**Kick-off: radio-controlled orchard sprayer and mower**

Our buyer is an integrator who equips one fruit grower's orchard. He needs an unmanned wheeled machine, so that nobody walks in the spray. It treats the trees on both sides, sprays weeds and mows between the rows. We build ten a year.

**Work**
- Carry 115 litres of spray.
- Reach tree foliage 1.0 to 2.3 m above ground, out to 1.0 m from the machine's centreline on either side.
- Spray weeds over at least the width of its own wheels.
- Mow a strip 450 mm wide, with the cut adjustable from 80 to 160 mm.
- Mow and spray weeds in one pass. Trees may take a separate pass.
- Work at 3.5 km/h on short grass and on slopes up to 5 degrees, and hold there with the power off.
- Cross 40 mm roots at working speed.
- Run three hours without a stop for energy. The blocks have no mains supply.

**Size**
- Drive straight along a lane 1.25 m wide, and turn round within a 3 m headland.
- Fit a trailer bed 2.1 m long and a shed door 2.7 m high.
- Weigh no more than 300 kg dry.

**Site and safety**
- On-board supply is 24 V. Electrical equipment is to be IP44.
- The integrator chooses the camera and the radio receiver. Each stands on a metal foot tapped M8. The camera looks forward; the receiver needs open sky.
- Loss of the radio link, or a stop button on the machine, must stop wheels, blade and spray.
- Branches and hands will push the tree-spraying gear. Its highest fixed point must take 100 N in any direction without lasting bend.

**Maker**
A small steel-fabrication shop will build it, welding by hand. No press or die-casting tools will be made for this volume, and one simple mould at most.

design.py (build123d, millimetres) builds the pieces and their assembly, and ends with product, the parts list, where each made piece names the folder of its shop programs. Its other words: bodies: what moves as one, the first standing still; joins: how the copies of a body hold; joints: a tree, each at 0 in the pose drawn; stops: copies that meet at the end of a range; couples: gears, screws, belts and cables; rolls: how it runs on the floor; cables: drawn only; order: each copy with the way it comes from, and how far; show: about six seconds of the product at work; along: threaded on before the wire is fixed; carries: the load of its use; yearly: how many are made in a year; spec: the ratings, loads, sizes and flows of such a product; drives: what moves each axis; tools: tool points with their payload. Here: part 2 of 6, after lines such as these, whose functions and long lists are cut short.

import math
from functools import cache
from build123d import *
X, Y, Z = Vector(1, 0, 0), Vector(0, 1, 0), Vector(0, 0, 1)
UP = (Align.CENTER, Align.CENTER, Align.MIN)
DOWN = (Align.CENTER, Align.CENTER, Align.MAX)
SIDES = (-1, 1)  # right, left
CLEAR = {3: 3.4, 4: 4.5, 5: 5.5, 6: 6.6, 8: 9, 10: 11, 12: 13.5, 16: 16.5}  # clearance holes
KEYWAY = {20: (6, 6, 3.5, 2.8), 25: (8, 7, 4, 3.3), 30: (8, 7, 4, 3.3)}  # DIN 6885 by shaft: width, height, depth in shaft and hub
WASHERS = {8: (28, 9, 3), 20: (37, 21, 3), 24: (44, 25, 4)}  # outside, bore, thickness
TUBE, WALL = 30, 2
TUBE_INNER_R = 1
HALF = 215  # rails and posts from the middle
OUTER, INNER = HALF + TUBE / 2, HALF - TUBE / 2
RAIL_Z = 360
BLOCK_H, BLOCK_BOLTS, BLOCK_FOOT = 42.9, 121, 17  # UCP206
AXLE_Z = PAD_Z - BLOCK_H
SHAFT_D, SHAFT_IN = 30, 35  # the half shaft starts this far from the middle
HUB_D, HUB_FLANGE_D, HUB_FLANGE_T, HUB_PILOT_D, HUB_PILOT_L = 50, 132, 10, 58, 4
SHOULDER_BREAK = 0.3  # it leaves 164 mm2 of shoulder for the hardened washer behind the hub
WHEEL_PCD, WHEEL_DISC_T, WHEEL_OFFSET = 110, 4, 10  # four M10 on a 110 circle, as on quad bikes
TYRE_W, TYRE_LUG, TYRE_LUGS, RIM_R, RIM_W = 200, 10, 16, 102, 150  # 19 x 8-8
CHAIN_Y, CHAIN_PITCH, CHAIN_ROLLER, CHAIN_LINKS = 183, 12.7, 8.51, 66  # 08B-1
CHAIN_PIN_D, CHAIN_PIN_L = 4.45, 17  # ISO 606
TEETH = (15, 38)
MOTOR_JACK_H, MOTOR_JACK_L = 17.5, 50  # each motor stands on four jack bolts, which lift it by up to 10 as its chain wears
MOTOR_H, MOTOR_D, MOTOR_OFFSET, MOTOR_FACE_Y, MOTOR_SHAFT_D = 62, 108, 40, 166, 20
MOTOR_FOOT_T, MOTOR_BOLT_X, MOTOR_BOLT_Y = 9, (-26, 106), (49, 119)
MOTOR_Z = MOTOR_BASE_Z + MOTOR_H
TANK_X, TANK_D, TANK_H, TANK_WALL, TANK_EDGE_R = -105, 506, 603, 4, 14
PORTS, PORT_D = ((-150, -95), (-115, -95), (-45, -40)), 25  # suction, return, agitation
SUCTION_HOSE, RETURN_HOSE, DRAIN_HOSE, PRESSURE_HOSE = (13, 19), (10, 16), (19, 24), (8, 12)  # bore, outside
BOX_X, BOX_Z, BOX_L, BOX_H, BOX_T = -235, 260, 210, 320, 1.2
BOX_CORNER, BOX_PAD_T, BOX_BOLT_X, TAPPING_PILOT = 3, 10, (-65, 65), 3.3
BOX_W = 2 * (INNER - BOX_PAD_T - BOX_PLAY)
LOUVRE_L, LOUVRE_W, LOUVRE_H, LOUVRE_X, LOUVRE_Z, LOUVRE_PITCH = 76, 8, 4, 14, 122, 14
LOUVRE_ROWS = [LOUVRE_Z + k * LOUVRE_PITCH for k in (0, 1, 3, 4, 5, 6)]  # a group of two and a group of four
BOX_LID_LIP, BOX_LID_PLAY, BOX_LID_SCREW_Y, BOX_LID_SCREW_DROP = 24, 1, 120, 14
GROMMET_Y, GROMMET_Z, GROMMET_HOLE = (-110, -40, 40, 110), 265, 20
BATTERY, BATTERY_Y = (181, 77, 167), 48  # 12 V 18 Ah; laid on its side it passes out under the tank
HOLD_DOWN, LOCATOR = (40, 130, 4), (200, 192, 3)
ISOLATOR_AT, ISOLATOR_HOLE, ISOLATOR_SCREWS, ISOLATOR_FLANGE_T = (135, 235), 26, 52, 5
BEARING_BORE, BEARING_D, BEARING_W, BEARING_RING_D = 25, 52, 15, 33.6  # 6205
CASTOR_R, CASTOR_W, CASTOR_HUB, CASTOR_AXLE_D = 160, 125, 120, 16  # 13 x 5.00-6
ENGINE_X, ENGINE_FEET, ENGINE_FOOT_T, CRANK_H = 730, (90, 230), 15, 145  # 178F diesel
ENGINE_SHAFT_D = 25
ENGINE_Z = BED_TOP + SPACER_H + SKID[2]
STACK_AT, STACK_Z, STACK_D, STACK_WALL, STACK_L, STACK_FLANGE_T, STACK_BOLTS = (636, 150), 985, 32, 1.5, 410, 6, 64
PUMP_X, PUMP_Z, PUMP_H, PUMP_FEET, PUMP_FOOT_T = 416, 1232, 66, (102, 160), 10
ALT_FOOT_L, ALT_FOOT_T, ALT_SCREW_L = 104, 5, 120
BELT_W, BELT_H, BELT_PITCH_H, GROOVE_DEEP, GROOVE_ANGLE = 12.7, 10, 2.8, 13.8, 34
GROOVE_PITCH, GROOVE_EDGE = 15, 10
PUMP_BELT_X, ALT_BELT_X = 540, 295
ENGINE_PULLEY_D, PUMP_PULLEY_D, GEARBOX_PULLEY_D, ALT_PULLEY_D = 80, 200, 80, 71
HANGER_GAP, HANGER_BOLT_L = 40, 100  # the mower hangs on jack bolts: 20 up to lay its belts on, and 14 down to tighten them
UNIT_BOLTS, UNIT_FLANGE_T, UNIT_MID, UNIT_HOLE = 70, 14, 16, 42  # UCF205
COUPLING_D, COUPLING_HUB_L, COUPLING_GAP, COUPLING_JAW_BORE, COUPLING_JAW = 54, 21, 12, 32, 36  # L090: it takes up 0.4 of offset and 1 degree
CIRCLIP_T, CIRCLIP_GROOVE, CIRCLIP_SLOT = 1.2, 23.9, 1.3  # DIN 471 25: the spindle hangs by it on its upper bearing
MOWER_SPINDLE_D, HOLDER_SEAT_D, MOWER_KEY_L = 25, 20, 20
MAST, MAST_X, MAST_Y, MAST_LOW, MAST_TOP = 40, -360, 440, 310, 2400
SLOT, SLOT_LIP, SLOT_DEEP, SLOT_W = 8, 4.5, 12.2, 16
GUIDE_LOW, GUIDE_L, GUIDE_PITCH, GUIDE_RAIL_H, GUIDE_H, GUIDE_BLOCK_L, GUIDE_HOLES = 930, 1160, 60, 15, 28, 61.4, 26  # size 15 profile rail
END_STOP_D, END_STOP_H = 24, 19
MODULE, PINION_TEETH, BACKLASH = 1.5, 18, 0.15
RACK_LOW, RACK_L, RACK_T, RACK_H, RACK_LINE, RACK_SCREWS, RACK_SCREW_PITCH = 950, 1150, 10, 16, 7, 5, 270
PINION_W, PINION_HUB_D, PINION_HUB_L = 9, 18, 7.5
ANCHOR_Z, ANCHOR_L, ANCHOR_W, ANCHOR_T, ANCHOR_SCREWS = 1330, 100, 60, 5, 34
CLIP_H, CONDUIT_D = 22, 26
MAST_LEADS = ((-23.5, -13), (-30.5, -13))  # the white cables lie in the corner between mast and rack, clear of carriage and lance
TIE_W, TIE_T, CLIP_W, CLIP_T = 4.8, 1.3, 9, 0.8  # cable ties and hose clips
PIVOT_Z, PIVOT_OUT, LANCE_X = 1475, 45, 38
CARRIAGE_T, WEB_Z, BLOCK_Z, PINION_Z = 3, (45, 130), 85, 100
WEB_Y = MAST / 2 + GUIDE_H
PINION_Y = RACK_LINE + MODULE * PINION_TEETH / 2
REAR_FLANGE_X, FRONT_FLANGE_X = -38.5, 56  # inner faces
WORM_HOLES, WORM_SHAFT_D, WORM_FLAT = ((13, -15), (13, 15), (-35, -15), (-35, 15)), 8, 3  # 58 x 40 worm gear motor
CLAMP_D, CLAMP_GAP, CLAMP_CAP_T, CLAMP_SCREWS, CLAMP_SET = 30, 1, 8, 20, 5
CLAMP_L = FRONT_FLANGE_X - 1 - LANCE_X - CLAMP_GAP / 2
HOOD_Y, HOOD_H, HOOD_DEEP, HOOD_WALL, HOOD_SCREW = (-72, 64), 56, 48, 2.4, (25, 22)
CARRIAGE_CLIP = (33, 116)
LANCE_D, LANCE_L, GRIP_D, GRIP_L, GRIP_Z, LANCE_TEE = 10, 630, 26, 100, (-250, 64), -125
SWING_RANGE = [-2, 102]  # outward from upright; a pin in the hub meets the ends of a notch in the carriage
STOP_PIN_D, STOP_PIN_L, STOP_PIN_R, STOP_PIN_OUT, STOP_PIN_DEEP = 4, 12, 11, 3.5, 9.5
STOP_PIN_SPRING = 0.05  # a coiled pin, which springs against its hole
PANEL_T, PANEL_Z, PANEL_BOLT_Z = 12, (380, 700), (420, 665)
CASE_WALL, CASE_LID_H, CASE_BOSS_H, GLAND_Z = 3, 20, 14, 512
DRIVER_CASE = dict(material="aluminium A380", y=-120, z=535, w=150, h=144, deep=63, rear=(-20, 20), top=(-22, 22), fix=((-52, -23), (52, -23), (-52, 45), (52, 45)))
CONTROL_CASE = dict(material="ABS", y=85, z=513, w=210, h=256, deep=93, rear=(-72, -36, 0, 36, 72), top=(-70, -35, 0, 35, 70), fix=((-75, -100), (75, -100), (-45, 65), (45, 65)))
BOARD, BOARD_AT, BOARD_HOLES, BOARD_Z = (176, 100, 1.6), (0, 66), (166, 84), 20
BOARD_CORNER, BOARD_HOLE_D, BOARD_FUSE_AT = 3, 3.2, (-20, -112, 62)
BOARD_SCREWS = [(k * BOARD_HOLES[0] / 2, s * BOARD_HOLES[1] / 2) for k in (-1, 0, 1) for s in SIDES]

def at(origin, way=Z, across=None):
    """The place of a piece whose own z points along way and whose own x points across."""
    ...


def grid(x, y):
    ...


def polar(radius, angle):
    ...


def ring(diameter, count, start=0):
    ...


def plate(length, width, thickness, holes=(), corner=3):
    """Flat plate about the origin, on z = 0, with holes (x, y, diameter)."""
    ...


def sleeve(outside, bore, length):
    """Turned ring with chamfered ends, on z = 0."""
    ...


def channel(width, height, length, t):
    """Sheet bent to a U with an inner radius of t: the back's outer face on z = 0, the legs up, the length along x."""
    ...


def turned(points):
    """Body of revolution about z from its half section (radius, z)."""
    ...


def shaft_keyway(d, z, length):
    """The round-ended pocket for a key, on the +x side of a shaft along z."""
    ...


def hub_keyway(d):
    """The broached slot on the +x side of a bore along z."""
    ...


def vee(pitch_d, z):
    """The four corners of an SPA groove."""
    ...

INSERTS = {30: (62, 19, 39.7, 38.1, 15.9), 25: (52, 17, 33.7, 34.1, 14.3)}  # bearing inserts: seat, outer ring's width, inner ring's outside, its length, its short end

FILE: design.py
# ---------------------------------------------------------------- battery box

def louvre(below):
    """The hood of a louvre over z = 0, open toward -y, on a slab that reaches below it."""
    half, w, h = LOUVRE_L / 2, LOUVRE_W / 2, LOUVRE_H
    with BuildPart() as hood:
        with BuildSketch(Plane.XZ.offset(w)):
            Polygon((-half, -below), (half, -below), (half, 0), (half - h, h), (h - half, h), (-half, 0), align=None)
        extrude(amount=-LOUVRE_W)
        split(bisect_by=Plane((0, w, 0), z_dir=(0, h, LOUVRE_W)), keep=Keep.BOTTOM)
    return hood.part


@cache
def make_battery_tray():
    vents = [at((LOUVRE_X, s * BOX_W / 2, z), s * Y, -s * X) for s in SIDES for z in LOUVRE_ROWS]
    with BuildPart() as tray:
        add(channel(BOX_W, BOX_H, BOX_L, BOX_T))
        chamfer(tray.edges().filter_by(Axis.Y).group_by(Axis.Z)[-1], BOX_CORNER)
        with Locations(*vents):
            add(louvre(BOX_T))
            add(Pos(0, 0, -BOX_T) * louvre(BOX_T), mode=Mode.SUBTRACT)
        Cylinder(CLEAR[8] / 2, 4 * BOX_T, mode=Mode.SUBTRACT)
        with Locations(*[at((x, 0, RAIL_Z - BOX_Z), Y) for x in BOX_BOLT_X]):  # the bolts' tips pass behind the pads
            Cylinder(CLEAR[8] / 2, 2 * BOX_W, mode=Mode.SUBTRACT)
    return tray.part


def battery_end(holes):
    """End wall that stands inside the tray; the origin is the middle of the tray's underside."""
    with BuildPart() as wall:
        with BuildSketch() as outline:
            with Locations((0, BOX_T)):
                Rectangle(BOX_W - 2 * BOX_T, BOX_H - 3 * BOX_T, align=(Align.CENTER, Align.MIN))
            fillet(outline.vertices().group_by(Axis.Y)[0], 2)
            for x, y, d in holes:
                with Locations((x, y)):
                    Circle(d / 2, mode=Mode.SUBTRACT)
        extrude(amount=BOX_T)
    return wall.part


BOX_LID_SCREW_Z = BOX_H + BOX_T - BOX_LID_SCREW_DROP


@cache
def make_battery_front():
    return battery_end([(y, GROMMET_Z, GROMMET_HOLE) for y in GROMMET_Y])


@cache
def make_battery_back():
    y, z = ISOLATOR_AT
    return battery_end([(y, z, ISOLATOR_HOLE)] + [(y + s * ISOLATOR_SCREWS / 2, z, CLEAR[5]) for s in SIDES]
                       + [(s * BOX_LID_SCREW_Y, BOX_LID_SCREW_Z, TAPPING_PILOT) for s in SIDES])


@cache
def make_battery_pad():
    return plate(BOX_BOLT_X[1] - BOX_BOLT_X[0] + 40, TUBE, BOX_PAD_T, [(x, 0, 8) for x in BOX_BOLT_X])


@cache
def make_battery_lid():
    with BuildPart() as lid:
        add(channel(BOX_L + 2 * BOX_T + BOX_LID_PLAY, BOX_LID_LIP, BOX_W, BOX_T))
        with Locations(*[at((s * BOX_LID_SCREW_Y, 0, BOX_LID_SCREW_DROP), -Y) for s in SIDES]):
            Cylinder(CLEAR[4] / 2, BOX_L, align=UP, mode=Mode.SUBTRACT)
    return lid.part


@cache
def make_battery_locator():
    with BuildPart() as locator:
        with BuildSketch():
            RectangleRounded(*LOCATOR[:2], 4)
            with GridLocations(1, 2 * BATTERY_Y, 1, 2):
                RectangleRounded(BATTERY[0] + 2, BATTERY[1] + 2, 4, mode=Mode.SUBTRACT)
            Circle(CLEAR[8] / 2, mode=Mode.SUBTRACT)
        extrude(amount=LOCATOR[2])
    return locator.part


@cache
def make_battery_clamp():
    return plate(*HOLD_DOWN, [(0, 0, CLEAR[8])], corner=6)


# ---------------------------------------------------------------- masts

MAST_CORE_D, MAST_CORNER_R, MAST_CELL = 6.8, 4, (13.75, 9)


@cache
def make_mast():
    face, mouth, wide = MAST / 2, SLOT / 2 + 0.05, SLOT_W / 2
    half = [(mouth, face + 1), (mouth, face - SLOT_LIP), (wide, face - SLOT_LIP), (wide, face - SLOT_DEEP + 3.5), (wide - 3.5, face - SLOT_DEEP)]
    with BuildPart() as mast:
        with BuildSketch():
            RectangleRounded(MAST, MAST, MAST_CORNER_R)
            with PolarLocations(0, 4):
                Polygon(*[(-x, y) for x, y in half], *half[::-1], align=None, mode=Mode.SUBTRACT)
            with GridLocations(2 * MAST_CELL[0], 2 * MAST_CELL[0], 2, 2):
                RectangleRounded(MAST_CELL[1], MAST_CELL[1], 2.25, mode=Mode.SUBTRACT)
            Circle(MAST_CORE_D / 2, mode=Mode.SUBTRACT)
        extrude(amount=MAST_TOP - MAST_LOW)
    return mast.part


TOOTH_PITCH = math.pi * MODULE
RACK_HOLES = [RACK_L / 2 + (k - (RACK_SCREWS - 1) / 2) * RACK_SCREW_PITCH for k in range(RACK_SCREWS)]
RACK_FIRST_GAP = (PIVOT_Z + PINION_Z - RACK_LOW) % TOOTH_PITCH + TOOTH_PITCH / 2
RACK_GAPS = int((RACK_L - RACK_FIRST_GAP) / TOOTH_PITCH)


@cache
def make_rack():
    """Along z; the teeth point to +y, and the screws lie on y = 0."""
    slope, half = math.tan(math.radians(20)), TOOTH_PITCH / 4 + BACKLASH / 4
    tip, root = RACK_LINE + MODULE, RACK_LINE - 1.25 * MODULE
    flanks = [(tip, -half - MODULE * slope), (root, -half + 1.25 * MODULE * slope), (root, half - 1.25 * MODULE * slope), (tip, half + MODULE * slope)]
    teeth = [(y, RACK_FIRST_GAP + k * TOOTH_PITCH + z) for k in range(RACK_GAPS) for y, z in flanks]
    with BuildPart() as rack:
        with BuildSketch(Plane.YZ):
            Polygon((tip - RACK_H, 0), (tip, 0), *teeth, (tip, RACK_L), (tip - RACK_H, RACK_L), align=None)
        extrude(amount=RACK_T / 2, both=True)
        with Locations(*[at((0, 0, z), X) for z in RACK_HOLES]):
            Cylinder(CLEAR[4] / 2, 2 * RACK_T, mode=Mode.SUBTRACT)
    return rack.part


@cache
def make_pinion():
    """Hub on z = 0, involute teeth above it; a tooth and the set screw point to +x."""
    pitch = MODULE * PINION_TEETH / 2
    base, tip, root = pitch * math.cos(math.radians(20)), pitch + MODULE, pitch - 1.25 * MODULE

    def flank(r, side):
        involute = lambda a: math.tan(a) - a
        half = (TOOTH_PITCH - BACKLASH) / 4 / pitch + involute(math.radians(20)) - involute(math.acos(min(base / r, 1)))
        return r * math.cos(half), side * r * math.sin(half)

    radii = [base + (tip - base) * k / 4 for k in range(5)]
    with BuildSketch() as tooth:
        with BuildLine():
            for side in SIDES:
                Line(flank(root - 1, side), flank(base, side))
                Spline(*[flank(r, side) for r in radii])
            ThreePointArc(flank(tip, -1), (tip, 0), flank(tip, 1))
            Line(flank(root - 1, -1), flank(root - 1, 1))
        make_face()
    with BuildPart() as pinion:
        Cylinder(PINION_HUB_D / 2, PINION_HUB_L, align=UP)
        with BuildSketch(Plane.XY.offset(PINION_HUB_L)):
            Circle(root)
            with PolarLocations(0, PINION_TEETH):
                add(tooth.sketch)
        extrude(amount=PINION_W)
        Hole(WORM_SHAFT_D / 2)
        chamfer(pinion.edges().filter_by(GeomType.CIRCLE).group_by(Axis.Z)[0], 0.4)
        with Locations(at((0, 0, PINION_HUB_L / 2), X)):
            Cylinder(4 / 2, PINION_HUB_D, align=UP, mode=Mode.SUBTRACT)
    return pinion.part


@cache
def make_end_stop():
    return sleeve(END_STOP_D, CLEAR[8], END_STOP_H)


@cache
def make_conduit_anchor():
    """From the mast's outer slot rearward to the conduit's clip."""
    with BuildPart() as anchor:
        with BuildSketch() as outline:
            Polygon((-ANCHOR_L - 12, -12), (-14, -ANCHOR_W / 2), (14, -ANCHOR_W / 2), (14, ANCHOR_W / 2), (-14, ANCHOR_W / 2), (-ANCHOR_L - 12, 12), align=None)
            fillet(outline.vertices(), 5)
            with Locations((0, -ANCHOR_SCREWS / 2), (0, ANCHOR_SCREWS / 2), (-ANCHOR_L, 0)):
                Circle(CLEAR[4] / 2, mode=Mode.SUBTRACT)
        extrude(amount=ANCHOR_T)
    return anchor.part


LIFT_SCREWS = [(PINION_Y + v, PINION_Z + u) for u, v in WORM_HOLES]
SWING_SCREWS = [(-PIVOT_OUT - u, v) for u, v in WORM_HOLES]
HOOD_SCREWS = [(HOOD_SCREW[0], s * HOOD_SCREW[1]) for s in SIDES]
BLOCK_SCREWS = [(x, BLOCK_Z + z) for x, z in grid(GUIDE_HOLES, GUIDE_HOLES)]
CARRIAGE_W = FRONT_FLANGE_X - REAR_FLANGE_X + 2 * CARRIAGE_T


def carriage_back(s):
    """The middle of the web's outer face, with z toward the mast."""
    return at(((REAR_FLANGE_X + FRONT_FLANGE_X) / 2, -s * (WEB_Y + CARRIAGE_T), sum(WEB_Z) / 2), s * Y, Z)


def stop_notch():
    """The sector about the swing axis in which the hub's pin runs; the pin hangs straight down when the lance is upright."""
    r, reach = STOP_PIN_D / 2, STOP_PIN_R + STOP_PIN_D / 2 + 0.6
    ends = [[polar(along, angle - 90) + polar(s * r, angle) for along in (STOP_PIN_D, reach)] for s, angle in zip(SIDES, SWING_RANGE)]
    with BuildSketch() as notch:
        with BuildLine():
            Polyline(*ends[0][::-1], *ends[1])
            ThreePointArc(ends[1][1], polar(math.hypot(reach, r), sum(SWING_RANGE) / 2 - 90), ends[0][1])
        make_face()
    return notch.sketch


@cache
def make_right_carriage():
    """A U round the mast: the web sits on the guide block, the rear flange carries the lift motor, the front flange the swing motor."""
    t, (low, high), bend, notch = CARRIAGE_T, WEB_Z, WEB_Y - CARRIAGE_T, stop_notch()
    with BuildPart() as carriage:
        with Locations(carriage_back(-1)):
            add(channel(CARRIAGE_W, WEB_Y + t + 4, high - low, t))
        with BuildSketch(Plane.YZ.offset(FRONT_FLANGE_X)) as arm:
            Polygon((0, high), (-4, high), (HOOD_Y[0], HOOD_H / 2 + 8), (HOOD_Y[0], -HOOD_H / 2), (bend - 10, -HOOD_H / 2), (bend - 10, low), (0, low), align=None)
            fillet(arm.vertices().group_by(Axis.Y)[0], 4)
        extrude(amount=t)
        with BuildSketch(Plane.YZ.offset(FRONT_FLANGE_X)):
            with Locations((-PIVOT_OUT, 0)):
                Circle(7)
                add(notch)
            with Locations(*SWING_SCREWS):
                Circle(CLEAR[4] / 2)
            with Locations(*HOOD_SCREWS):
                Circle(CLEAR[3] / 2)
            with Locations(*LIFT_SCREWS):  # the key reaches the lift motor's screws through these
                Circle(3.5)
        extrude(amount=t, mode=Mode.SUBTRACT)
        with BuildSketch(Plane.YZ.offset(REAR_FLANGE_X)):
            with Locations((PINION_Y, PINION_Z)):
                Circle(7)
            with Locations(*LIFT_SCREWS):
                Circle(CLEAR[4] / 2)
        extrude(amount=-t, mode=Mode.SUBTRACT)
        with BuildSketch(Plane.XZ.offset(-WEB_Y)):
            with Locations(*BLOCK_SCREWS, CARRIAGE_CLIP):
                Circle(CLEAR[4] / 2)
        extrude(amount=-t, mode=Mode.SUBTRACT)
    return carriage.part


@cache
def make_left_carriage():
    with BuildPart() as carriage:
        add(mirror(make_right_carriage(), Plane.XZ, mode=Mode.PRIVATE))
    return carriage.part


@cache
def make_lance_hub():
    """Sits on the swing motor's shaft; the lance lies along x in the groove at its far end."""
    with BuildPart() as hub:
        Cylinder(CLAMP_D / 2, CLAMP_L, align=UP)
        Hole(WORM_SHAFT_D / 2)
        chamfer(hub.edges().filter_by(GeomType.CIRCLE).group_by(Axis.Z)[0], 0.4)
        with Locations(at((0, 0, CLAMP_L + CLAMP_GAP / 2), X)):
            Cylinder(LANCE_D / 2, 2 * CLAMP_D, mode=Mode.SUBTRACT)
        with Locations(*ring(CLAMP_SCREWS, 2, 90)):
            Hole(4 / 2)
        with Locations(at((0, 0, CLAMP_SET), X)):
            Cylinder(4 / 2, CLAMP_D, align=UP, mode=Mode.SUBTRACT)
        with Locations((-STOP_PIN_R, 0)):
            Cylinder(STOP_PIN_D / 2, STOP_PIN_DEEP, align=UP, mode=Mode.SUBTRACT)
        with Locations((-STOP_PIN_R, 0, STOP_PIN_DEEP)):
            Cone(STOP_PIN_D / 2, 0, 0.3 * STOP_PIN_D, align=UP, mode=Mode.SUBTRACT)  # the drill's point
    return hub.part


@cache
def make_lance_cap():
    with BuildPart() as cap:
        Cylinder(CLAMP_D / 2, CLAMP_CAP_T, align=UP)
        chamfer(cap.edges().group_by(Axis.Z)[0], 0.4)
        with Locations(at((0, 0, CLAMP_CAP_T + CLAMP_GAP / 2), X)):
            Cylinder(LANCE_D / 2, 2 * CLAMP_D, mode=Mode.SUBTRACT)
        with Locations(*ring(CLAMP_SCREWS, 2, 90)):
            Hole(CLEAR[4] / 2)
    return cap.part


HOOD_CABLE_Z = 14


@cache
def make_motor_hood():
    """Keeps spray off the swing motor; open on z = 0, x runs inward."""
    long, middle = HOOD_Y[1] - HOOD_Y[0], sum(HOOD_Y) / 2
    with BuildPart() as hood:
        with BuildSketch():
            with Locations((middle, 0)):
                RectangleRounded(long, HOOD_H, 5)
        extrude(amount=HOOD_DEEP)
        chamfer(hood.edges().group_by(Axis.Z)[-1], 1.5)
        with BuildSketch():
            with Locations((middle, 0)):
                RectangleRounded(long - 2 * HOOD_WALL, HOOD_H - 2 * HOOD_WALL, 5 - HOOD_WALL)
            with Locations(*HOOD_SCREWS):
                Circle(4.5, mode=Mode.SUBTRACT)
        extrude(amount=HOOD_DEEP - HOOD_WALL, mode=Mode.SUBTRACT)
        with Locations(*HOOD_SCREWS):
            Cylinder(2.3 / 2, 10, align=UP, mode=Mode.SUBTRACT)
        with Locations((HOOD_Y[1], 0, 0)):  # notch for the cable
            Box(10, 9, HOOD_CABLE_Z + 6, align=UP, mode=Mode.SUBTRACT)
    return hood.part


# ---------------------------------------------------------------- controls

CASES = (DRIVER_CASE, CONTROL_CASE)


@cache
def make_panel():
    """Drawn in the frame's y and z."""
    with BuildPart() as panel:
        with BuildSketch():
            with Locations((0, sum(PANEL_Z) / 2)):
                RectangleRounded(2 * OUTER, PANEL_Z[1] - PANEL_Z[0], 6)
            with Locations(*[(s * HALF, z) for s in SIDES for z in PANEL_BOLT_Z]):
                Circle(CLEAR[6] / 2, mode=Mode.SUBTRACT)
            for case in CASES:
                with Locations(*[(case["y"] + u, case["z"] + v) for u, v in case["fix"]]):
                    Circle(CLEAR[5] / 2, mode=Mode.SUBTRACT)
                with Locations((case["y"], GLAND_Z)):
                    SlotCenterToCenter(case["rear"][-1] - case["rear"][0], 36, mode=Mode.SUBTRACT)
        extrude(amount=PANEL_T)
    return panel.part


@cache
def make_control_board():
    return plate(*BOARD, [(x, y, BOARD_HOLE_D) for x, y in BOARD_SCREWS], BOARD_CORNER)


# ---------------------------------------------------------------- standard parts

FLANGED = {5: (8, 5.4, 11.8, 1), 6: (10, 6.6, 14.2, 1.1), 8: (13, 8.1, 18, 1.2), 10: (15, 9.2, 22.3, 1.5), 12: (16, 11.5, 26.6, 1.8)}  # flats, head, flange, its edge
HEXAGON = {4: (7, 3.2, 4.4), 16: (24, 14.8, 19.6), 20: (30, 18, 24)}  # lock nuts: flats, hexagon, whole height
HEXAGON_HEADS = {8: (13, 5.3), 10: (16, 6.4), 16: (24, 10)}  # flats, height
JACK_BOLTS = {(8, MOTOR_JACK_L), (8, 110), (10, HANGER_BOLT_L), (10, ALT_SCREW_L)}  # threaded up to the head, DIN 933
LONG_BOLTS = {(8, 120), (8, 190)}  # with a plain shank, DIN 931


def flanged_head(d, height):
    flats, _, flange, edge = FLANGED[d]
    with BuildPart() as head:
        with BuildSketch():
            RegularPolygon(flats / 2, 6, major_radius=False)
        extrude(amount=height)
        Cylinder(flange / 2, edge, align=UP)
        with Locations((0, 0, edge)):
            Cone(flange / 2, flats / 2 - 0.1, 0.22 * (flange - flats), align=UP)
    return head.part


def shank(d, length):
    tip = min(0.12 * d, 0.6)
    return turned([(0, 0), (d / 2, 0), (d / 2, tip - length), (d / 2 - tip, -length), (0, -length)])


@cache
def flange_bolt(d, length):
    with BuildPart() as bolt:
        add(flanged_head(d, FLANGED[d][1]))
        add(shank(d, length))
    return bolt.part


@cache
def flange_nut(d):
    with BuildPart() as nut:
        add(flanged_head(d, d))
        Hole(d / 2)
    return nut.part


@cache
def hexagon_bolt(d, length):
    with BuildPart() as bolt:
        with BuildSketch():
            RegularPolygon(HEXAGON_HEADS[d][0] / 2, 6, major_radius=False)
        extrude(amount=HEXAGON_HEADS[d][1])
        add(shank(d, length))
    return bolt.part


@cache
def lock_nut(d):
    flats, hexagon, height = HEXAGON[d]
    with BuildPart() as nut:
        with BuildSketch():
            RegularPolygon(flats / 2, 6, major_radius=False)
        extrude(amount=hexagon)
        with Locations((0, 0, hexagon)):
            Cone(0.47 * flats, 0.4 * flats, height - hexagon, align=UP)
        Hole(d / 2)
    return nut.part


def socket_screw(d, length, head, flats):
    """A screw with a hexagon socket; head is its half section above z = 0."""
    top = head[-1][1] if head else 0
    with BuildPart() as screw:
        add(shank(d, length))
        if head:
            add(turned([(0, 0), *head, (0, top)]))
        with BuildSketch(Plane.XY.offset(top)):
            RegularPolygon(flats / 2, 6, major_radius=False)
        extrude(amount=-0.45 * d, mode=Mode.SUBTRACT)
    return screw.part


@cache
def cap_screw(d, length):
    r = {3: 2.75, 4: 3.5}[d]
    return socket_screw(d, length, [(r, 0), (r, 0.9 * d), (0.9 * r, d)], {3: 2.5, 4: 3}[d])


@cache
def button_screw(d, length):
    return socket_screw(d, length, [(0.95 * d, 0), (0.95 * d, 0.08 * d), (0.8 * d, 0.3 * d), (0.42 * d, 0.55 * d)], 0.62 * d)


@cache
def set_screw(d, length):
    return socket_screw(d, length, [], d / 2)


@cache
def tapping_screw(d, length):
    with BuildPart() as screw:
        add(turned([(0, -length), (d / 2, d / 2 - length), (d / 2, 0), (0.96 * d, 0), (0.96 * d, 0.4 * d), (0.6 * d, 0.72 * d), (0, 0.75 * d)]))
        with Locations((0, 0, 0.75 * d)):
            Box(d, 0.25 * d, 0.8 * d, mode=Mode.SUBTRACT)
            Box(0.25 * d, d, 0.8 * d, mode=Mode.SUBTRACT)
    return screw.part


@cache
def washer(outside, bore, thickness):
    return turned([(bore / 2, 0), (outside / 2, 0), (outside / 2, thickness), (bore / 2, thickness)])


@cache
def make_hub_washer():
    with BuildPart() as ring:
        add(washer(*WASHERS[24]))
        chamfer(ring.edges().filter_by(GeomType.CIRCLE), SHOULDER_BREAK)
    return ring.part


@cache
def make_stop_pin():
    r, c = (STOP_PIN_D + STOP_PIN_SPRING) / 2, 0.4
    return turned([(0, 0), (r - c, 0), (r, c), (r, STOP_PIN_L - c), (r - c, STOP_PIN_L), (0, STOP_PIN_L)])


@cache
def make_split_pin():
    """Through an M20 shaft. The eye's foot lies on z = 0, and the legs are bent apart where they come out."""
    r, bend = 1.8, 21.5
    with BuildPart() as pin:
        Cylinder(r, bend + 1, align=DOWN)
        with Locations(at((0, 0, 3.4), Y)):
            Cylinder(3.55, 2 * r)
            Cylinder(1.75, 2 * r, mode=Mode.SUBTRACT)
        for s in SIDES:
            add(rod((0, s * r / 3, -bend), Vector(0, 2 * s, -1), r + 0.4, 32 - bend))
    return pin.part


@cache
def make_circlip():
    inner, lug, wide, gap = CIRCLIP_GROOVE / 2, 4.4, 3, 4.2
    with BuildPart() as clip:
        with BuildSketch():
            with Locations((0, 0.2 * wide)):
                Circle(inner + 0.8 * wide)  # it thins toward its lugs
            Rectangle(3 * gap, inner + lug, align=(Align.CENTER, Align.MAX))
            Circle(inner + lug, mode=Mode.INTERSECT)
            Circle(inner, mode=Mode.SUBTRACT)
            Rectangle(gap, 2 * inner, align=(Align.CENTER, Align.MAX), mode=Mode.SUBTRACT)
            with Locations(*[(s * gap, -inner - 1.7) for s in SIDES]):
                Circle(1, mode=Mode.SUBTRACT)
        extrude(amount=CIRCLIP_T)
    return clip.part


def coupling_jaws(count, angle, start, bore):
    """Equal sectors of the ring between a bore and the coupling's outside."""
    with BuildSketch() as jaws:
        with PolarLocations(0, count, start):
            Polygon((0, 0), polar(COUPLING_D, -angle / 2), polar(COUPLING_D, angle / 2), align=None)
        Circle(COUPLING_D / 2, mode=Mode.INTERSECT)
        Circle(bore / 2, mode=Mode.SUBTRACT)
    return jaws.sketch


@cache
def coupling_hub(bore):
    """Three jaws stand on its +z face; one of them, the keyway and the set screw point to +x."""
    jaws = coupling_jaws(3, COUPLING_JAW, 0, COUPLING_JAW_BORE)
    with BuildPart() as hub:
        add(sleeve(COUPLING_D, bore, COUPLING_HUB_L))
        add(hub_keyway(bore), mode=Mode.SUBTRACT)
        extrude(Pos(0, 0, COUPLING_HUB_L - 1) * jaws, amount=COUPLING_GAP, dir=Z)
        with Locations(at((0, 0, COUPLING_HUB_L / 2), X)):
            Cylinder(6 / 2, COUPLING_D, align=UP, mode=Mode.SUBTRACT)
    return hub.part


@cache
def make_coupling_spider():
    legs = coupling_jaws(6, 60 - COUPLING_JAW, 30, COUPLING_JAW_BORE - 4)
    with BuildPart() as spider:
        with BuildSketch():
            Circle(COUPLING_JAW_BORE / 2 - 0.5)
            add(legs)
        extrude(amount=COUPLING_GAP)
    return spider.part


@cache
def cable_tie(radius, *corners):
    """Drawn shut round a bundle; corners are the middles of the bundle's rounded corners, and the head sits at the first."""
    with BuildSketch() as bundle:
        Polygon(*corners, align=None)
        offset(amount=radius)
    with BuildPart() as tie:
        with BuildSketch():
            offset(bundle.sketch, amount=TIE_T)
            with Locations(Vector(corners[0]) + Vector(corners[0]).normalized() * (radius + 2)):
                RectangleRounded(7, 7, 1)
            add(bundle.sketch, mode=Mode.SUBTRACT)
        extrude(amount=TIE_W / 2, both=True)
    return tie.part


def tube_corners(size, radius):
    """Anticlockwise, from the corner at +x, -y."""
    half = size / 2 - radius
    return [(half, -half), (half, half), (-half, half), (-half, -half)]


def make_mast_tie():
    corners = tube_corners(MAST, MAST_CORNER_R)
    return cable_tie(MAST_CORNER_R, corners[2], MAST_LEADS[1], corners[3], *corners[:2])


def make_post_tie():
    corners = tube_corners(TUBE, TUBE_INNER_R + WALL)
    return cable_tie(TUBE_INNER_R + WALL, *corners[:2], (6, 21), (-6, 21), *corners[2:])


def rail_tie(y, z):
    radius = TUBE_INNER_R + WALL
    hose = [(y + u, z + v) for u, v in ring(DRAIN_HOSE[1] - 2 * radius + 1, 8, 90)[:5]]
    return cable_tie(radius, *hose[2:], *tube_corners(TUBE, radius)[:3], *hose[:2])


@cache
def hose_band(d, wide, thick):
    """A tie or clip round a hose along z, with its head or screw on the +x side."""
    with BuildPart() as band:
        Cylinder(d / 2 + thick, wide)
        with Locations(at((d / 2 + wide / 3, 0, 0), Y)):
            Cylinder(0.45 * wide, 1.8 * wide)
        Cylinder(d / 2, wide, mode=Mode.SUBTRACT)
    return band.part


@cache
def key(d, length):
    width, height, _, _ = KEYWAY[d]
    with BuildPart() as part:
        with BuildSketch():
            SlotOverall(length, width)
        extrude(amount=height)
    return part.part


@cache
def slot_nut(d):
    """Drop-in nut for slot 8; its shoulders lie on z = 0, the slot runs along x."""
    with BuildPart() as nut:
        with BuildSketch(Plane.YZ.offset(-8)):
            Polygon((-6.75, 0), (-6.75, -4), (-4.35, -6.4), (4.35, -6.4), (6.75, -4), (6.75, 0), (3.9, 0), (3.9, 1.2), (-3.9, 1.2), (-3.9, 0), align=None)
        extrude(amount=22)
        with Locations((11.5, 0, -5.95)):
            Sphere(1.75)  # the sprung ball that keeps it in place
        Cylinder(d / 2, 30, mode=Mode.SUBTRACT)
    return nut.part


@cache
def make_bearing_outer():
    r, seal, ring_r = BEARING_D / 2, 22, BEARING_RING_D / 2 + 0.05
    return turned([(r, 0), (r, BEARING_W), (seal, BEARING_W), (seal, BEARING_W - 0.5), (ring_r, BEARING_W - 0.5), (ring_r, 0.5), (seal, 0.5), (seal, 0)])


@cache
def make_bearing_inner():
    return washer(BEARING_RING_D, BEARING_BORE, BEARING_W)


GRUB_END = 4.5


@cache
def insert_ring(bore):
    """Inner ring of a bearing insert about its middle; the grub screws are at the +z end."""
    _, _, rim, long, short = INSERTS[bore]
    with BuildPart() as inner:
        with Locations((0, 0, -short)):
            add(sleeve(rim, bore, long))
        with Locations(*[Rot(0, 0, a) * at((0, 0, long - short - GRUB_END), X) for a in (120, 240)]):
            Cylinder(6 / 2, rim, align=UP, mode=Mode.SUBTRACT)
    return inner.part


def insert_room(bore):
    """What a housing with its outer ring and seals leaves free round the inner ring."""
    seat, wide, rim, _, _ = INSERTS[bore]
    face, r = wide / 2, rim / 2 + 0.05
    return turned([(0, -40), (seat / 2 - 2, -40), (seat / 2 - 2, -face), (r, -face), (r, face), (seat / 2 - 2, face), (seat / 2 - 2, 40), (0, 40)])


@cache
def make_pillow_block():
    hub = 41.1
    with BuildPart() as housing:
        with BuildSketch():
            RectangleRounded(165, 48, 14)
        extrude(amount=BLOCK_FOOT)
        fillet(housing.edges().group_by(Axis.Z)[-1], 2)
        with BuildSketch(Plane.XZ):
            with Locations((0, BLOCK_H)):
                Circle(hub)
            Polygon((-45, 8), (45, 8), (hub, BLOCK_H), (-hub, BLOCK_H), align=None)
        extrude(amount=14.5, both=True)
        with Locations(Pos(0, 0, BLOCK_H) * Rot(0, 40, 0)):  # grease nipple
            Cylinder(3, hub + 7, align=UP)
        with Locations(at((0, 0, BLOCK_H), Y)):
            add(insert_room(SHAFT_D), mode=Mode.SUBTRACT)
        with BuildSketch():
            with GridLocations(BLOCK_BOLTS, 1, 2, 1):
                SlotOverall(21, 17)
        extrude(amount=BLOCK_FOOT, mode=Mode.SUBTRACT)
    return housing.part


@cache
def make_flange_unit():
    with BuildPart() as housing:
        with BuildSketch():
            RectangleRounded(95, 95, 12.5)
        extrude(amount=UNIT_FLANGE_T)
        fillet(housing.edges().group_by(Axis.Z)[-1], 1)
        with Locations((0, 0, UNIT_FLANGE_T)):
            Cone(33.5, 31.3, 13, align=UP)
        with Locations(at((0, 0, 21.5), -Y)):  # grease nipple
            Cylinder(3, 42, align=UP)
        with Locations((0, 0, UNIT_MID)):
            add(insert_room(MOWER_SPINDLE_D), mode=Mode.SUBTRACT)
        with GridLocations(UNIT_BOLTS, UNIT_BOLTS, 2, 2):
            Hole(6)
    return housing.part


def chain_radius(teeth):
    return CHAIN_PITCH / 2 / math.sin(math.pi / teeth)


SPROCKET_T, SPROCKET_SCREW_Z = 7.2, 15
SPROCKETS = ((TEETH[0], MOTOR_SHAFT_D, 45, 28), (TEETH[1], SHAFT_D, 70, 35))  # teeth, bore, hub, length


@cache
def sprocket(teeth, bore, hub, length):
    """The teeth are centred on z = 0; a gap, the keyway and the set screw point to +x."""
    p, seat, flank, t = chain_radius(teeth), 0.505 * CHAIN_ROLLER, 0.12 * CHAIN_ROLLER * (teeth + 2), math.radians(70 - 45 / teeth)
    outside, half = p + 0.3 * CHAIN_ROLLER, SPROCKET_T / 2
    end = (p - seat * math.cos(t), seat * math.sin(t))
    tip = (end[0] + 0.75 * CHAIN_ROLLER * math.sin(t), end[1] + 0.75 * CHAIN_ROLLER * math.cos(t) + CHAIN_ROLLER ** 2 / flank / 4)
    with BuildSketch() as gap:
        with BuildLine():
            ThreePointArc(end, (p - seat, 0), (end[0], -end[1]))
            Polyline((end[0], -end[1]), (tip[0], -tip[1]), tip, end)
        make_face()
    with BuildPart() as wheel:
        with BuildSketch():
            Circle(outside)
            with PolarLocations(0, teeth):
                add(gap.sketch, mode=Mode.SUBTRACT)
        extrude(amount=half, both=True)
        Cylinder(hub / 2, length - half, align=UP)
        Hole(bore / 2)
        add(hub_keyway(bore), mode=Mode.SUBTRACT)
        with Locations(at((0, 0, SPROCKET_SCREW_Z), X)):
            Cylinder(6 / 2, hub, align=UP, mode=Mode.SUBTRACT)
    return wheel.part


CHAIN_C = MOTOR_Z - AXLE_Z
CHAIN_SLOPE = math.asin((chain_radius(TEETH[0]) - chain_radius(TEETH[1])) / CHAIN_C)
CHAIN_WRAP = TEETH[1] * (0.5 - CHAIN_SLOPE / math.pi)  # pitches round the large sprocket
CHAIN_RUN = (CHAIN_LINKS - CHAIN_WRAP - TEETH[0] * (0.5 + CHAIN_SLOPE / math.pi)) / 2  # pitches in one run
SPROCKET_TURNS = (90 - math.degrees(CHAIN_SLOPE), 90 - math.degrees(CHAIN_SLOPE) - (math.ceil(CHAIN_RUN) - CHAIN_RUN) * 360 / TEETH[1])


def chain_pin(k):
    """Pin k, counted clockwise from the top of the small sprocket, which turns about the origin."""
    r1, r2, a = chain_radius(TEETH[0]), chain_radius(TEETH[1]), math.degrees(CHAIN_SLOPE)
    small = lambda turn: Vector(0, r1).rotate(Axis.Z, -turn)
    large = lambda turn: Vector(CHAIN_C, 0) + Vector(0, r2).rotate(Axis.Z, -turn)
    if k < CHAIN_RUN:
        return small(a) + (large(a) - small(a)) * (k / CHAIN_RUN)
    if k < CHAIN_RUN + CHAIN_WRAP:
        return large(a + (k - CHAIN_RUN) * 360 / TEETH[1])
    if k < 2 * CHAIN_RUN + CHAIN_WRAP:
        return large(180 - a) + (small(180 - a) - large(180 - a)) * ((k - CHAIN_RUN - CHAIN_WRAP) / CHAIN_RUN)
    return small(a + (k - CHAIN_LINKS) * 360 / TEETH[0])


@cache
def make_chain():
    pins = [chain_pin(k) for k in range(CHAIN_LINKS)]
    links = [Location((p + q) / 2, math.degrees(math.atan2(q.Y - p.Y, q.X - p.X))) for p, q in zip(pins, pins[1:] + pins[:1])]
    with BuildSketch() as plates:
        with Locations(*pins):
            Circle(5.9)
        with Locations(*links):
            Rectangle(CHAIN_PITCH, 9)
    with BuildPart() as chain:
        for z in (-7, 3.9):
            extrude(Pos(0, 0, z) * plates.sketch, amount=3.1, dir=Z)
        with Locations(*pins):
            Cylinder(CHAIN_ROLLER / 2 - 0.1, 9)
            Cylinder(CHAIN_PIN_D / 2, CHAIN_PIN_L)
    return chain.part

@cache
def belt(d1, d2, distance):
    """A belt round a pulley at the origin and one at x = distance."""
    a, r1, r2 = math.asin((d1 - d2) / 2 / distance), d1 / 2, d2 / 2
    top1, top2 = (r1 * math.sin(a), r1 * math.cos(a)), (distance + r2 * math.sin(a), r2 * math.cos(a))
    low = BELT_W / 2 - BELT_H * math.tan(math.radians(GROOVE_ANGLE / 2))
    with BuildPart() as part:
        with BuildLine() as path:
            Line(top1, top2)
            ThreePointArc(top2, (distance + r2, 0), (top2[0], -top2[1]))
            Line((top2[0], -top2[1]), (top1[0], -top1[1]))
            ThreePointArc((top1[0], -top1[1]), (-r1, 0), top1)
        with BuildSketch(Plane((*top1, 0), (math.sin(a), math.cos(a), 0), (math.cos(a), -math.sin(a), 0))):
            Polygon((BELT_PITCH_H, -BELT_W / 2), (BELT_PITCH_H, BELT_W / 2), (BELT_PITCH_H - BELT_H, low), (BELT_PITCH_H - BELT_H, -low), align=None)
        sweep(path=path.wire())
    return part.part


@cache
def grommet(hole, bore, panel):
    """The panel lies between z = 0 and its thickness."""
    lip = 2
    with BuildPart() as ring:
        with Locations((0, 0, -lip / 2), (0, 0, panel + lip / 2)):
            Cylinder(hole / 2 + hole / 16, lip)
        fillet(ring.edges().filter_by(GeomType.CIRCLE), 0.4 * lip)
        Cylinder(hole / 2, panel, align=UP)
        Hole(bore / 2)
    return ring.part


@cache
def tank_grommet(hose):
    """A top hat, its brim on z = 0. It is drawn a millimetre larger than its hole, which squeezes it by a tenth or more."""
    r = PORT_D / 2 + 0.5
    return turned([(hose / 2, 3), (r + 2, 3), (r + 3, 2), (r + 3, 0), (r, 0), (r, -TANK_WALL - 3), (r - 1.5, -TANK_WALL - 7), (hose / 2, -TANK_WALL - 7)])


GLAND_H = 27


@cache
def make_gland():
    with BuildPart() as gland:
        add(turned([(0, -8), (10, -8), (10, 0), (10.6, 0), (10.6, 10), (12, 10), (12, 21), (8.5, GLAND_H), (0, GLAND_H)]))
        for z, high in ((0, 6), (10, 8)):
            with BuildSketch(Plane.XY.offset(z)):
                RegularPolygon(12.5, 6, major_radius=False)
            extrude(amount=high)
        Hole(6.5)
    return gland.part


@cache
def make_conduit_clip():
    """Its foot, tapped M4, stands on z = 0; the conduit runs along y."""
    with BuildPart() as clip:
        Box(16, 20, CLIP_H, align=UP)
        with Locations(at((0, 0, CLIP_H), Y)):
            Cylinder(CONDUIT_D / 2 + 3, 20)
            Cylinder(CONDUIT_D / 2, 20, mode=Mode.SUBTRACT)
        Cylinder(4 / 2, 7, align=UP, mode=Mode.SUBTRACT)
    return clip.part


def block(x, y, z, r=0):
    """A box between two values of x, y and z, its edges rounded by r."""
    with BuildPart() as part:
        with Locations((sum(x) / 2, sum(y) / 2, sum(z) / 2)):
            Box(x[1] - x[0], y[1] - y[0], z[1] - z[0])
        if r:
            fillet(part.edges(), r)
    return part.part


def rod(start, way, d, length):
    with BuildPart() as part:
        with Locations(at(start, way)):
            Cylinder(d / 2, length, align=UP)
    return part.part


# ---------------------------------------------------------------- wheels

def tyre_body(radius, width, bead_r, bead_w, lug):
    """Carcass about z; with a lug height, the outline of its tread."""
    half, r = width / 2, radius + lug
    wall = radius - bead_r
    shoulder, crown = (r - 0.2 * wall, half * 0.91 + lug * 0.6), (r - 0.06 * wall, half * 0.6)
    with BuildPart() as body:
        with BuildSketch(Plane.XZ):
            with BuildLine():
                Polyline((bead_r, 0), (bead_r, bead_w / 2), (bead_r + 13.5, bead_w / 2))
                ThreePointArc((bead_r + 13.5, bead_w / 2), (bead_r + 0.5 * wall, half), shoulder)
                RadiusArc(shoulder, crown, 0.36 * wall)
                RadiusArc(crown, (r, 0), (crown[1] ** 2 + (r - crown[0]) ** 2) / 2 / (r - crown[0]))
                mirror(about=Plane.XZ)
            make_face()
        revolve(axis=Axis.Z)
    return body.part


def tyre(radius, width, bead_r, bead_w, lug, count, blocks):
    """A hollow tyre with count sets of tread blocks: (turn in pitches, place across, long, wide, slant)."""
    with BuildPart() as one:
        for turn, across, long, wide, slant in blocks:
            with Locations(Rot(0, 0, turn * 360 / count) * Pos(radius - 25, 0, across) * Rot(slant, 0, 0)):
                Box(60, wide, long)
        add(tyre_body(radius - lug, width, bead_r, bead_w, lug), mode=Mode.INTERSECT)
    with BuildPart() as whole:
        add(tyre_body(radius - lug, width + 1, bead_r, bead_w, 0))
        add([block.transformed((0, 0, 360 * k / count)) for k in range(count) for block in one.solids()])
        add(tyre_body(radius - lug - 7, width - 12, bead_r - 1, bead_w - 20, 0), mode=Mode.SUBTRACT)
    return whole.part


@cache
def make_rear_tyre():
    blocks = ((0, 20, 58, 19, 42), (0.5, -20, 58, 19, -42), (-0.42, 78, 52, 22, 18), (0.08, -78, 52, 22, -18))
    return tyre(AXLE_Z, TYRE_W, RIM_R, RIM_W, TYRE_LUG, TYRE_LUGS, blocks)


def rim_barrel(r, width, t):
    w, well = width / 2, r - 14
    outer = [(r + 13, w + t), (r + 13, w), (r, w), (r, w - 20), (well, w - 34)]
    inner = [(well - t, w - 33), (r - t, w - 19), (r - t, w + t - 1), (r - t + 1, w + t)]
    return turned(outer + [(a, -b) for a, b in outer[::-1]] + [(a, -b) for a, b in inner[::-1]] + inner)


@cache
def make_rear_rim():
    with BuildPart() as rim:
        add(rim_barrel(RIM_R, RIM_W, 3))
        with Locations((0, 0, WHEEL_OFFSET)):
            Cylinder(RIM_R - 15, WHEEL_DISC_T, align=UP)
        Hole(HUB_PILOT_D / 2 + 0.1)
        with Locations(*ring(WHEEL_PCD, 4, 45)):
            Hole(CLEAR[10] / 2)
        add(rod((RIM_R - 9, 0, RIM_W / 2 - 27), Vector(-1, 0, 1), 9, 28))  # valve
    return rim.part


CASTOR_RIM_R, CASTOR_RIM_W = 76, 90


@cache
def make_castor_tyre():
    blocks = ((0, 0, 26, 34, 0), (0.5, 36, 34, 34, 12), (0.5, -36, 34, 34, -12))
    return tyre(CASTOR_R, CASTOR_W, CASTOR_RIM_R, CASTOR_RIM_W, 3, 20, blocks)


@cache
def make_castor_rim():
    with BuildPart() as rim:
        add(rim_barrel(CASTOR_RIM_R, CASTOR_RIM_W, 2.5))
        Cylinder(CASTOR_RIM_R - 15, 4)
        Cylinder(21, CASTOR_HUB - 4)
        Hole(12.05)
        add(rod((CASTOR_RIM_R - 9, 0, CASTOR_RIM_W / 2 - 27), Vector(-1, 0, 1), 9, 26))  # valve
    return rim.part


@cache
def make_castor_bearings():
    """The inner rings of the wheel's two sealed bearings, with the spacer between them."""
    with BuildPart() as inner:
        Cylinder(12, CASTOR_HUB)
        Hole(CASTOR_AXLE_D / 2 + 0.03)
    return inner.part


# ---------------------------------------------------------------- motors

MOTOR_SHAFT_OUT, MOTOR_SHOULDER = 42, CHAIN_Y - MOTOR_FACE_Y - SPROCKET_T / 2  # the shoulder sets the chain 6.5 clear of the cover's ribs
MOTOR_HOLES = [(x, y - MOTOR_FACE_Y) for x in MOTOR_BOLT_X for y in MOTOR_BOLT_Y]


@cache
def make_wheel_motor():
    """The shaft leaves along +z at the origin; the foot stands on y = -MOTOR_H."""
    r, nose = MOTOR_D / 2, 40
    sin = (r - nose) / MOTOR_OFFSET
    cos = math.sqrt(1 - sin ** 2)
    with BuildPart() as motor:
        with BuildSketch():
            Circle(nose)
            with Locations((MOTOR_OFFSET, 0)):
                Circle(r)
            Polygon((-nose * sin, -nose * cos), (MOTOR_OFFSET - r * sin, -r * cos), (MOTOR_OFFSET - r * sin, r * cos), (-nose * sin, nose * cos), align=None)
        extrude(amount=-38)
        with Locations((MOTOR_OFFSET, 0, 0)):
            add(turned([(0, -160), (r - 12, -160), (r - 10, -158), (r - 10, -134), (r - 2, -134), (r - 2, -38), (0, -38)]))  # can and brake
            with PolarLocations(36, 12, 15):
                Box(22, 4, 4)  # ribs on the gear cover
        Cylinder(19, 4, align=UP)
        add(block((MOTOR_BOLT_X[0] - 12, MOTOR_BOLT_X[1] + 12), (-MOTOR_H, MOTOR_FOOT_T - MOTOR_H), (MOTOR_HOLES[0][1] - 12, MOTOR_HOLES[1][1] + 12)))
        add(block((MOTOR_OFFSET - 35, MOTOR_OFFSET + 35), (-MOTOR_H, -30), (-119, -40)))
        with Locations(*[at((x, -MOTOR_H, z), Y) for x, z in MOTOR_HOLES]):
            Cylinder(CLEAR[8] / 2, MOTOR_FOOT_T, align=UP, mode=Mode.SUBTRACT)
        Cylinder(MOTOR_SHAFT_D / 2 + 0.05, 70, mode=Mode.SUBTRACT)
    return motor.part


MOTOR_KEY_Z, MOTOR_KEY_L = CHAIN_Y - MOTOR_FACE_Y + 11, 20


@cache
def make_wheel_motor_shaft():
    with BuildPart() as shaft:
        add(rod((0, 0, -34), Z, MOTOR_SHAFT_D, 34 + MOTOR_SHAFT_OUT))
        add(rod((0, 0, MOTOR_SHOULDER), -Z, MOTOR_SHAFT_D + 5, MOTOR_SHOULDER - 4.5))
        add(shaft_keyway(MOTOR_SHAFT_D, MOTOR_KEY_Z, MOTOR_KEY_L), mode=Mode.SUBTRACT)
    return shaft.part


WORM_END, WORM_BACK, WORM_H = 18, -100, 33


@cache
def make_worm_motor():
    """The mounting face lies on z = 0, the shaft leaves along +z, the can lies toward -x."""
    with BuildPart() as motor:
        with BuildSketch():
            with Locations((WORM_END - 29, 0)):
                RectangleRounded(58, 40, 3)
        extrude(amount=-WORM_H)
        Cylinder(6.5, 1, align=UP)
        add(rod((WORM_END - 58, 0, -WORM_H / 2), -X, 31.5, 52))
        add(rod((WORM_BACK, 0, -WORM_H / 2), X, 24, 8))  # encoder and plug
        Cylinder(WORM_SHAFT_D / 2 + 0.05, 60, mode=Mode.SUBTRACT)
        with Locations(*WORM_HOLES):
            Cylinder(4 / 2, 6, align=DOWN, mode=Mode.SUBTRACT)
    return motor.part


@cache
def make_worm_shaft():
    with BuildPart() as shaft:
        add(rod((0, 0, -29), Z, WORM_SHAFT_D, 44))
        add(block((WORM_FLAT, 8), (-8, 8), (3, 15)), mode=Mode.SUBTRACT)
    return shaft.part


def guide_section(length, play):
    w, n, h = 7.5 + play, 5.5 + play, GUIDE_RAIL_H
    half = [(w, -play), (w, 0.45 * h), (n, 0.58 * h), (n, 0.68 * h), (w, 0.8 * h), (w, h + play)]
    with BuildPart() as bar:
        with BuildSketch(Plane.YZ):
            Polygon(*half, *[(-y, z) for y, z in half[::-1]], align=None)
        extrude(amount=length / 2, both=True)
    return bar.part


GUIDE_HOLE_COUNT, GUIDE_SINK = 19, 5.3


@cache
def make_guide_rail():
    with BuildPart() as rail:
        add(guide_section(GUIDE_L, 0))
        with Locations((0, 0, GUIDE_RAIL_H)):
            with GridLocations(GUIDE_PITCH, 1, GUIDE_HOLE_COUNT, 1):
                CounterBoreHole(CLEAR[4] / 2, 3.75, GUIDE_SINK)
    return rail.part


@cache
def make_guide_block():
    with BuildPart() as carriage:
        add(block((-19.7, 19.7), (-17, 17), (4.3, GUIDE_H)))
        add(block((-GUIDE_BLOCK_L / 2, GUIDE_BLOCK_L / 2), (-16.5, 16.5), (4.3, GUIDE_H - 1.2)))
        add(guide_section(GUIDE_BLOCK_L, 0.05), mode=Mode.SUBTRACT)
        with Locations(*[(x, y, GUIDE_H) for x, y in grid(GUIDE_HOLES, GUIDE_HOLES)]):
            Cylinder(4 / 2, 6, align=DOWN, mode=Mode.SUBTRACT)
    return carriage.part


# ---------------------------------------------------------------- engine, about the middle of its feet; the shaft points to -x

ENGINE_SHAFT_END = PUMP_BELT_X - GROOVE_EDGE - ENGINE_X
ENGINE_KEY_X, ENGINE_KEY_L = ENGINE_SHAFT_END + 37, 56
FUEL_CAP_AT, ENGINE_KNOB_AT = (-50, -125, 432), (22, -98, 82)
MUFFLER_AT = (STACK_AT[0] - ENGINE_X, STACK_AT[1], STACK_Z - ENGINE_Z)


@cache
def make_crankcase():
    with BuildPart() as case:
        add(block((-90, 65), (-98, 98), (8, 250), 18))
        add(block((-115, -88), (-92, 92), (22, 262), 10))  # side cover
        add(rod((-132, 0, CRANK_H), X, 62, 20))
        add(block((-65, 62), (-132, 132), (0, ENGINE_FOOT_T)))
        add(block((-60, 55), (-45, 75), (240, 400)))  # cylinder and head
        for z in range(262, 390, 14):
            add(block((-78, 64), (-56, 90), (z, z + 4)))
        add(block((-55, 45), (-40, 65), (398, 455), 14))  # rocker cover
        for x in (-72, -48, -20, 8, 42):
            add(block((x, x + 5), (-103, -96), (30, 232)))
        for z in (60, 110, 190):
            add(block((-84, 58), (-102, -96), (z, z + 5)))
        add(block((-100, -55), (-125, -90), (150, 178), 5))  # injection pump
        add(rod((-78, -112, 170), Z, 16, 62))
        add(block((-90, -5), (-112, -96), (78, 96), 3))  # governor lever
        add(rod((-10, -95, 240), -Y, 26, 30))  # fuel cock
        add(rod((-15, -130, 9), -Y, 16, 10))  # drain plug
        with Locations(*[at((-115, y, CRANK_H + z), -X) for y, z in ring(160, 8, 22.5)]):
            Cylinder(6.5, 6, align=UP)
        for x in (-95, 45):  # stays of the fuel tank
            add(block((x, x + 18), (-120, -60), (235, 280)))
        add(rod((-132, 0, CRANK_H), X, ENGINE_SHAFT_D + 0.1, 200), mode=Mode.SUBTRACT)
        with Locations(*grid(*ENGINE_FEET)):
            Cylinder(CLEAR[10] / 2, ENGINE_FOOT_T, align=UP, mode=Mode.SUBTRACT)
    return case.part


@cache
def make_crankshaft():
    with BuildPart() as shaft:
        add(rod((ENGINE_SHAFT_END, 0, CRANK_H), X, ENGINE_SHAFT_D, 80 - ENGINE_SHAFT_END))
        add(rod((70, 0, CRANK_H), X, 200, 28))  # flywheel
        with Locations(at((98, 0, CRANK_H), X)):
            with PolarLocations(80, 16):
                Box(36, 3, 20, align=UP)  # its fan
        with Locations(at((0, 0, CRANK_H), X, Z)):
            add(shaft_keyway(ENGINE_SHAFT_D, ENGINE_KEY_X, ENGINE_KEY_L), mode=Mode.SUBTRACT)
    return shaft.part


@cache
def make_fuel_tank():
    with BuildPart() as tank:
        with BuildSketch(Plane.XZ.offset(58)):
            with Locations((0, 356)):
                RectangleRounded(236, 152, 34)
        extrude(amount=134)
        fillet(tank.edges().filter_by(Plane.XZ), 18)
        with BuildSketch(Plane.XY.offset(362)):  # seam
            with Locations((0, -125)):
                RectangleRounded(242, 135, 20)
        extrude(amount=3)
    return tank.part


@cache
def make_fan_shroud():
    with BuildPart() as shroud:
        with BuildSketch(Plane.YZ.offset(65)):
            with Locations((0, CRANK_H)):
                Circle(142)
        extrude(amount=62)
        fillet(shroud.edges().group_by(Axis.X)[-1], 16)
        add(block((65, 118), (-56, 92), (230, 390), 12))
        add(rod((65, 0, CRANK_H), X, 250, 58), mode=Mode.SUBTRACT)
    return shroud.part


@cache
def make_recoil_starter():
    with BuildPart() as starter:
        with Locations(at((127, 0, CRANK_H), X)):
            add(turned([(0, 0), (100, 0), (100, 5), (92, 8), (86, 58), (66, 80), (0, 84)]))
            with PolarLocations(92, 24):
                with Locations((0, 0, 34)):
                    Box(16, 9, 36, mode=Mode.SUBTRACT)  # air slots
        add(rod((165, -55, CRANK_H + 55), Vector(0, -1, 1), 18, 42))
        add(rod((165, -112, CRANK_H + 62), Vector(0, 1, 1), 20, 72))  # handle
    return starter.part


@cache
def make_muffler():
    x, y, z = MUFFLER_AT
    with BuildPart() as muffler:
        add(block((x - 28, 50), (96, 196), (z - 150, z - 8), 22))
        add(block((x - 24, x + 24), (y - 44, y + 44), (z - 30, z)))
        add(rod((0, 75, 371), Y, 9, 30))
        add(block((-30, 30), (90, 100), (300, 380)))
        with Locations(MUFFLER_AT):
            Cylinder(STACK_D / 2 - STACK_WALL, 60, align=DOWN, mode=Mode.SUBTRACT)
            with GridLocations(1, STACK_BOLTS, 1, 2):
                Cylinder(8 / 2, 14, align=DOWN, mode=Mode.SUBTRACT)
        add(make_crankcase(), mode=Mode.SUBTRACT)
    return muffler.part


@cache
def make_air_cleaner():
    with BuildPart() as cleaner:
        with Locations((112, 146, 300)):
            add(turned([(0, 0), (42, 0), (50, 10), (50, 62), (52, 62), (52, 68), (50, 68), (50, 118), (36, 134), (6, 138), (6, 150), (0, 150)]))
        add(block((80, 105), (92, 120), (320, 360)))
    return cleaner.part


STARTER_AT = (-60, 133, 110)


@cache
def make_starter_motor():
    with BuildPart() as starter:
        add(rod(STARTER_AT, X, 70, 125))
        add(rod((STARTER_AT[0] + 20, STARTER_AT[1] + 12, STARTER_AT[2] + 50), X, 42, 75))  # relay and fuel solenoid plug
    return starter.part


@cache
def make_fuel_cap():
    return turned([(0, 0), (24, 0), (24, 6), (33, 6), (33, 22), (28, 28), (0, 30)])


@cache
def make_engine_knob():
    with BuildPart() as knob:
        Cylinder(6, 22, align=UP)
        with BuildSketch(Plane.XY.offset(20)):
            Circle(17)
            with PolarLocations(19, 6):
                Circle(5, mode=Mode.SUBTRACT)
        extrude(amount=14)
    return knob.part


@cache
def make_engine_pull():
    """The grip of the decompression cable, in a clip that springs over the shelf rail along x. It is drawn at rest"""
    half = TUBE / 2
    with BuildPart() as pull:
        add(block((-11, 11), (-half - 2, half), (-half - 2, half + 2)))
        add(block((-11, 11), (-half, half), (-half, half)), mode=Mode.SUBTRACT)
        add(block((-12, 12), (-half - 19, -half - 1), (-26, 22), 6))
    return pull.part


# ---------------------------------------------------------------- pump, about the middle of its crankshaft

MANIFOLD_Y, MANIFOLD_BOLTS = -150, ((-29, -14), (29, -14))
PUMP_BARBS = ((-10, -192, -8), (22, -192, 32), (-112, MANIFOLD_Y, 72), (-58, -178, -45))  # suction, return, agitation, spray bar
LANCE_VALVE_AT, REGULATOR_AT, CHAMBER_AT, GAUGE_AT = (-92, MANIFOLD_Y, 6), (-76, MANIFOLD_Y, 110), (-10, MANIFOLD_Y, 52), (46, MANIFOLD_Y, 71)
STUB_L, GAUGE_R = 12, 22
SENSOR_AT, SENSOR_L = (10, MANIFOLD_Y, -32), 45
PUMP_CLUTCH_X, PUMP_CLUTCH_D, PUMP_CLUTCH_L = 100, 100, 19.5
MANIFOLD_PORTS = ((REGULATOR_AT, 16), (CHAMBER_AT, 16), (Vector(GAUGE_AT) - GAUGE_R * Z, 10))


@cache
def make_pump_case():
    with BuildPart() as case:
        add(block((-40, 42), (-58, 66), (-58, 56), 22))
        add(rod((-56, 0, 0), X, 84, 136))
        add(rod((80, 0, 0), X, 44, 20))
        add(block((-36, 36), (-125, -50), (-30, 34), 6))
        add(rod((0, 20, 50), Z, 30, 24))  # oil filler
        add(block((-63, 63), (-92, 92), (-PUMP_H, PUMP_FOOT_T - PUMP_H)))
        add(rod((-40, 0, 0), X, 20.1, 150), mode=Mode.SUBTRACT)
        with Locations(*[at((x, MANIFOLD_Y + 25, z), Y) for x, z in MANIFOLD_BOLTS]):
            Cylinder(8 / 2, 14, align=UP, mode=Mode.SUBTRACT)
        with Locations(*[(x, y, -PUMP_H) for x, y in grid(*PUMP_FEET)]):
            Cylinder(CLEAR[8] / 2, PUMP_FOOT_T, align=UP, mode=Mode.SUBTRACT)
    return case.part


@cache
def make_pump_manifold():
    with BuildPart() as manifold:
        add(block((-48, 58), (-175, -125), (-32, 36), 7))
        add(rod(LANCE_VALVE_AT, X, 30, 47))
        add(rod((-76, MANIFOLD_Y, 10), Z, 28, 100))  # regulator
        add(rod((-76, MANIFOLD_Y, 60), Z, 38, 24))
        add(rod((-10, MANIFOLD_Y, 30), Z, 28, 22))
        add(rod((46, MANIFOLD_Y, 30), Z, 18, 19))
        for x in (-26, 4, 34):  # valve plugs
            add(rod((x, -170, 14), -Y, 20, 11))
        for start, way, hose in zip(PUMP_BARBS, (Y, Y, X, Vector(1, 1, 1)), (SUCTION_HOSE, RETURN_HOSE, RETURN_HOSE, PRESSURE_HOSE)):
            add(rod(start, way, hose[0], 30))
        add(rod(LANCE_VALVE_AT, X, 13.16, 11), mode=Mode.SUBTRACT)
        add(rod(SENSOR_AT, Z, 13.16, 11), mode=Mode.SUBTRACT)
        for top, d in MANIFOLD_PORTS:
            add(rod(top, -Z, d, STUB_L + 3), mode=Mode.SUBTRACT)
        with Locations(*[at((x, MANIFOLD_Y, z), Y) for x, z in MANIFOLD_BOLTS]):
            Cylinder(CLEAR[8] / 2, 50, mode=Mode.SUBTRACT)
    return manifold.part


@cache
def make_air_chamber():
    with BuildPart() as chamber:
        Cylinder(33, 100, align=UP)
        fillet(chamber.edges().filter_by(GeomType.CIRCLE), 13)
        Cylinder(16 / 2, STUB_L, align=DOWN)
    return chamber.part


@cache
def make_regulator_knob():
    with BuildPart() as knob:
        Cone(21, 16, 76, align=UP)
        fillet(knob.edges().group_by(Axis.Z)[-1], 4)
        with PolarLocations(22, 8):
            Cylinder(4, 76, align=UP, mode=Mode.SUBTRACT)
        Cylinder(16 / 2, STUB_L, align=DOWN)
    return knob.part


@cache
def make_pump_gauge():
    with BuildPart() as gauge:
        add(turned([(0, -12), (GAUGE_R, -12), (GAUGE_R, 14), (GAUGE_R - 3, 14), (GAUGE_R - 3, 11), (0, 11)]))
        add(rod((0, 0, 0), -Y, 14, GAUGE_R))
        add(rod((0, -GAUGE_R, 0), -Y, 10, STUB_L))
    return gauge.part


@cache
def make_pump_shaft():
    """Crankshaft and cast pulley, along z."""
    z, rim = PUMP_BELT_X - PUMP_X, PUMP_PULLEY_D / 2 + BELT_PITCH_H
    with BuildPart() as shaft:
        add(turned([(0, -39), (10, -39), (10, z - 20), (22, z - 20), (22, z - 4), (rim - 18, z - 4), (rim - 18, z - 10), (rim, z - 10), *vee(PUMP_PULLEY_D, z),
                    (rim, z + 10), (rim - 18, z + 10), (rim - 18, z + 4), (22, z + 4), (22, z + 12), (0, z + 12)]))
        with Locations(*[(x, y, z) for x, y in ring(104, 5)]):
            Cylinder(22, 10, mode=Mode.SUBTRACT)
    return shaft.part
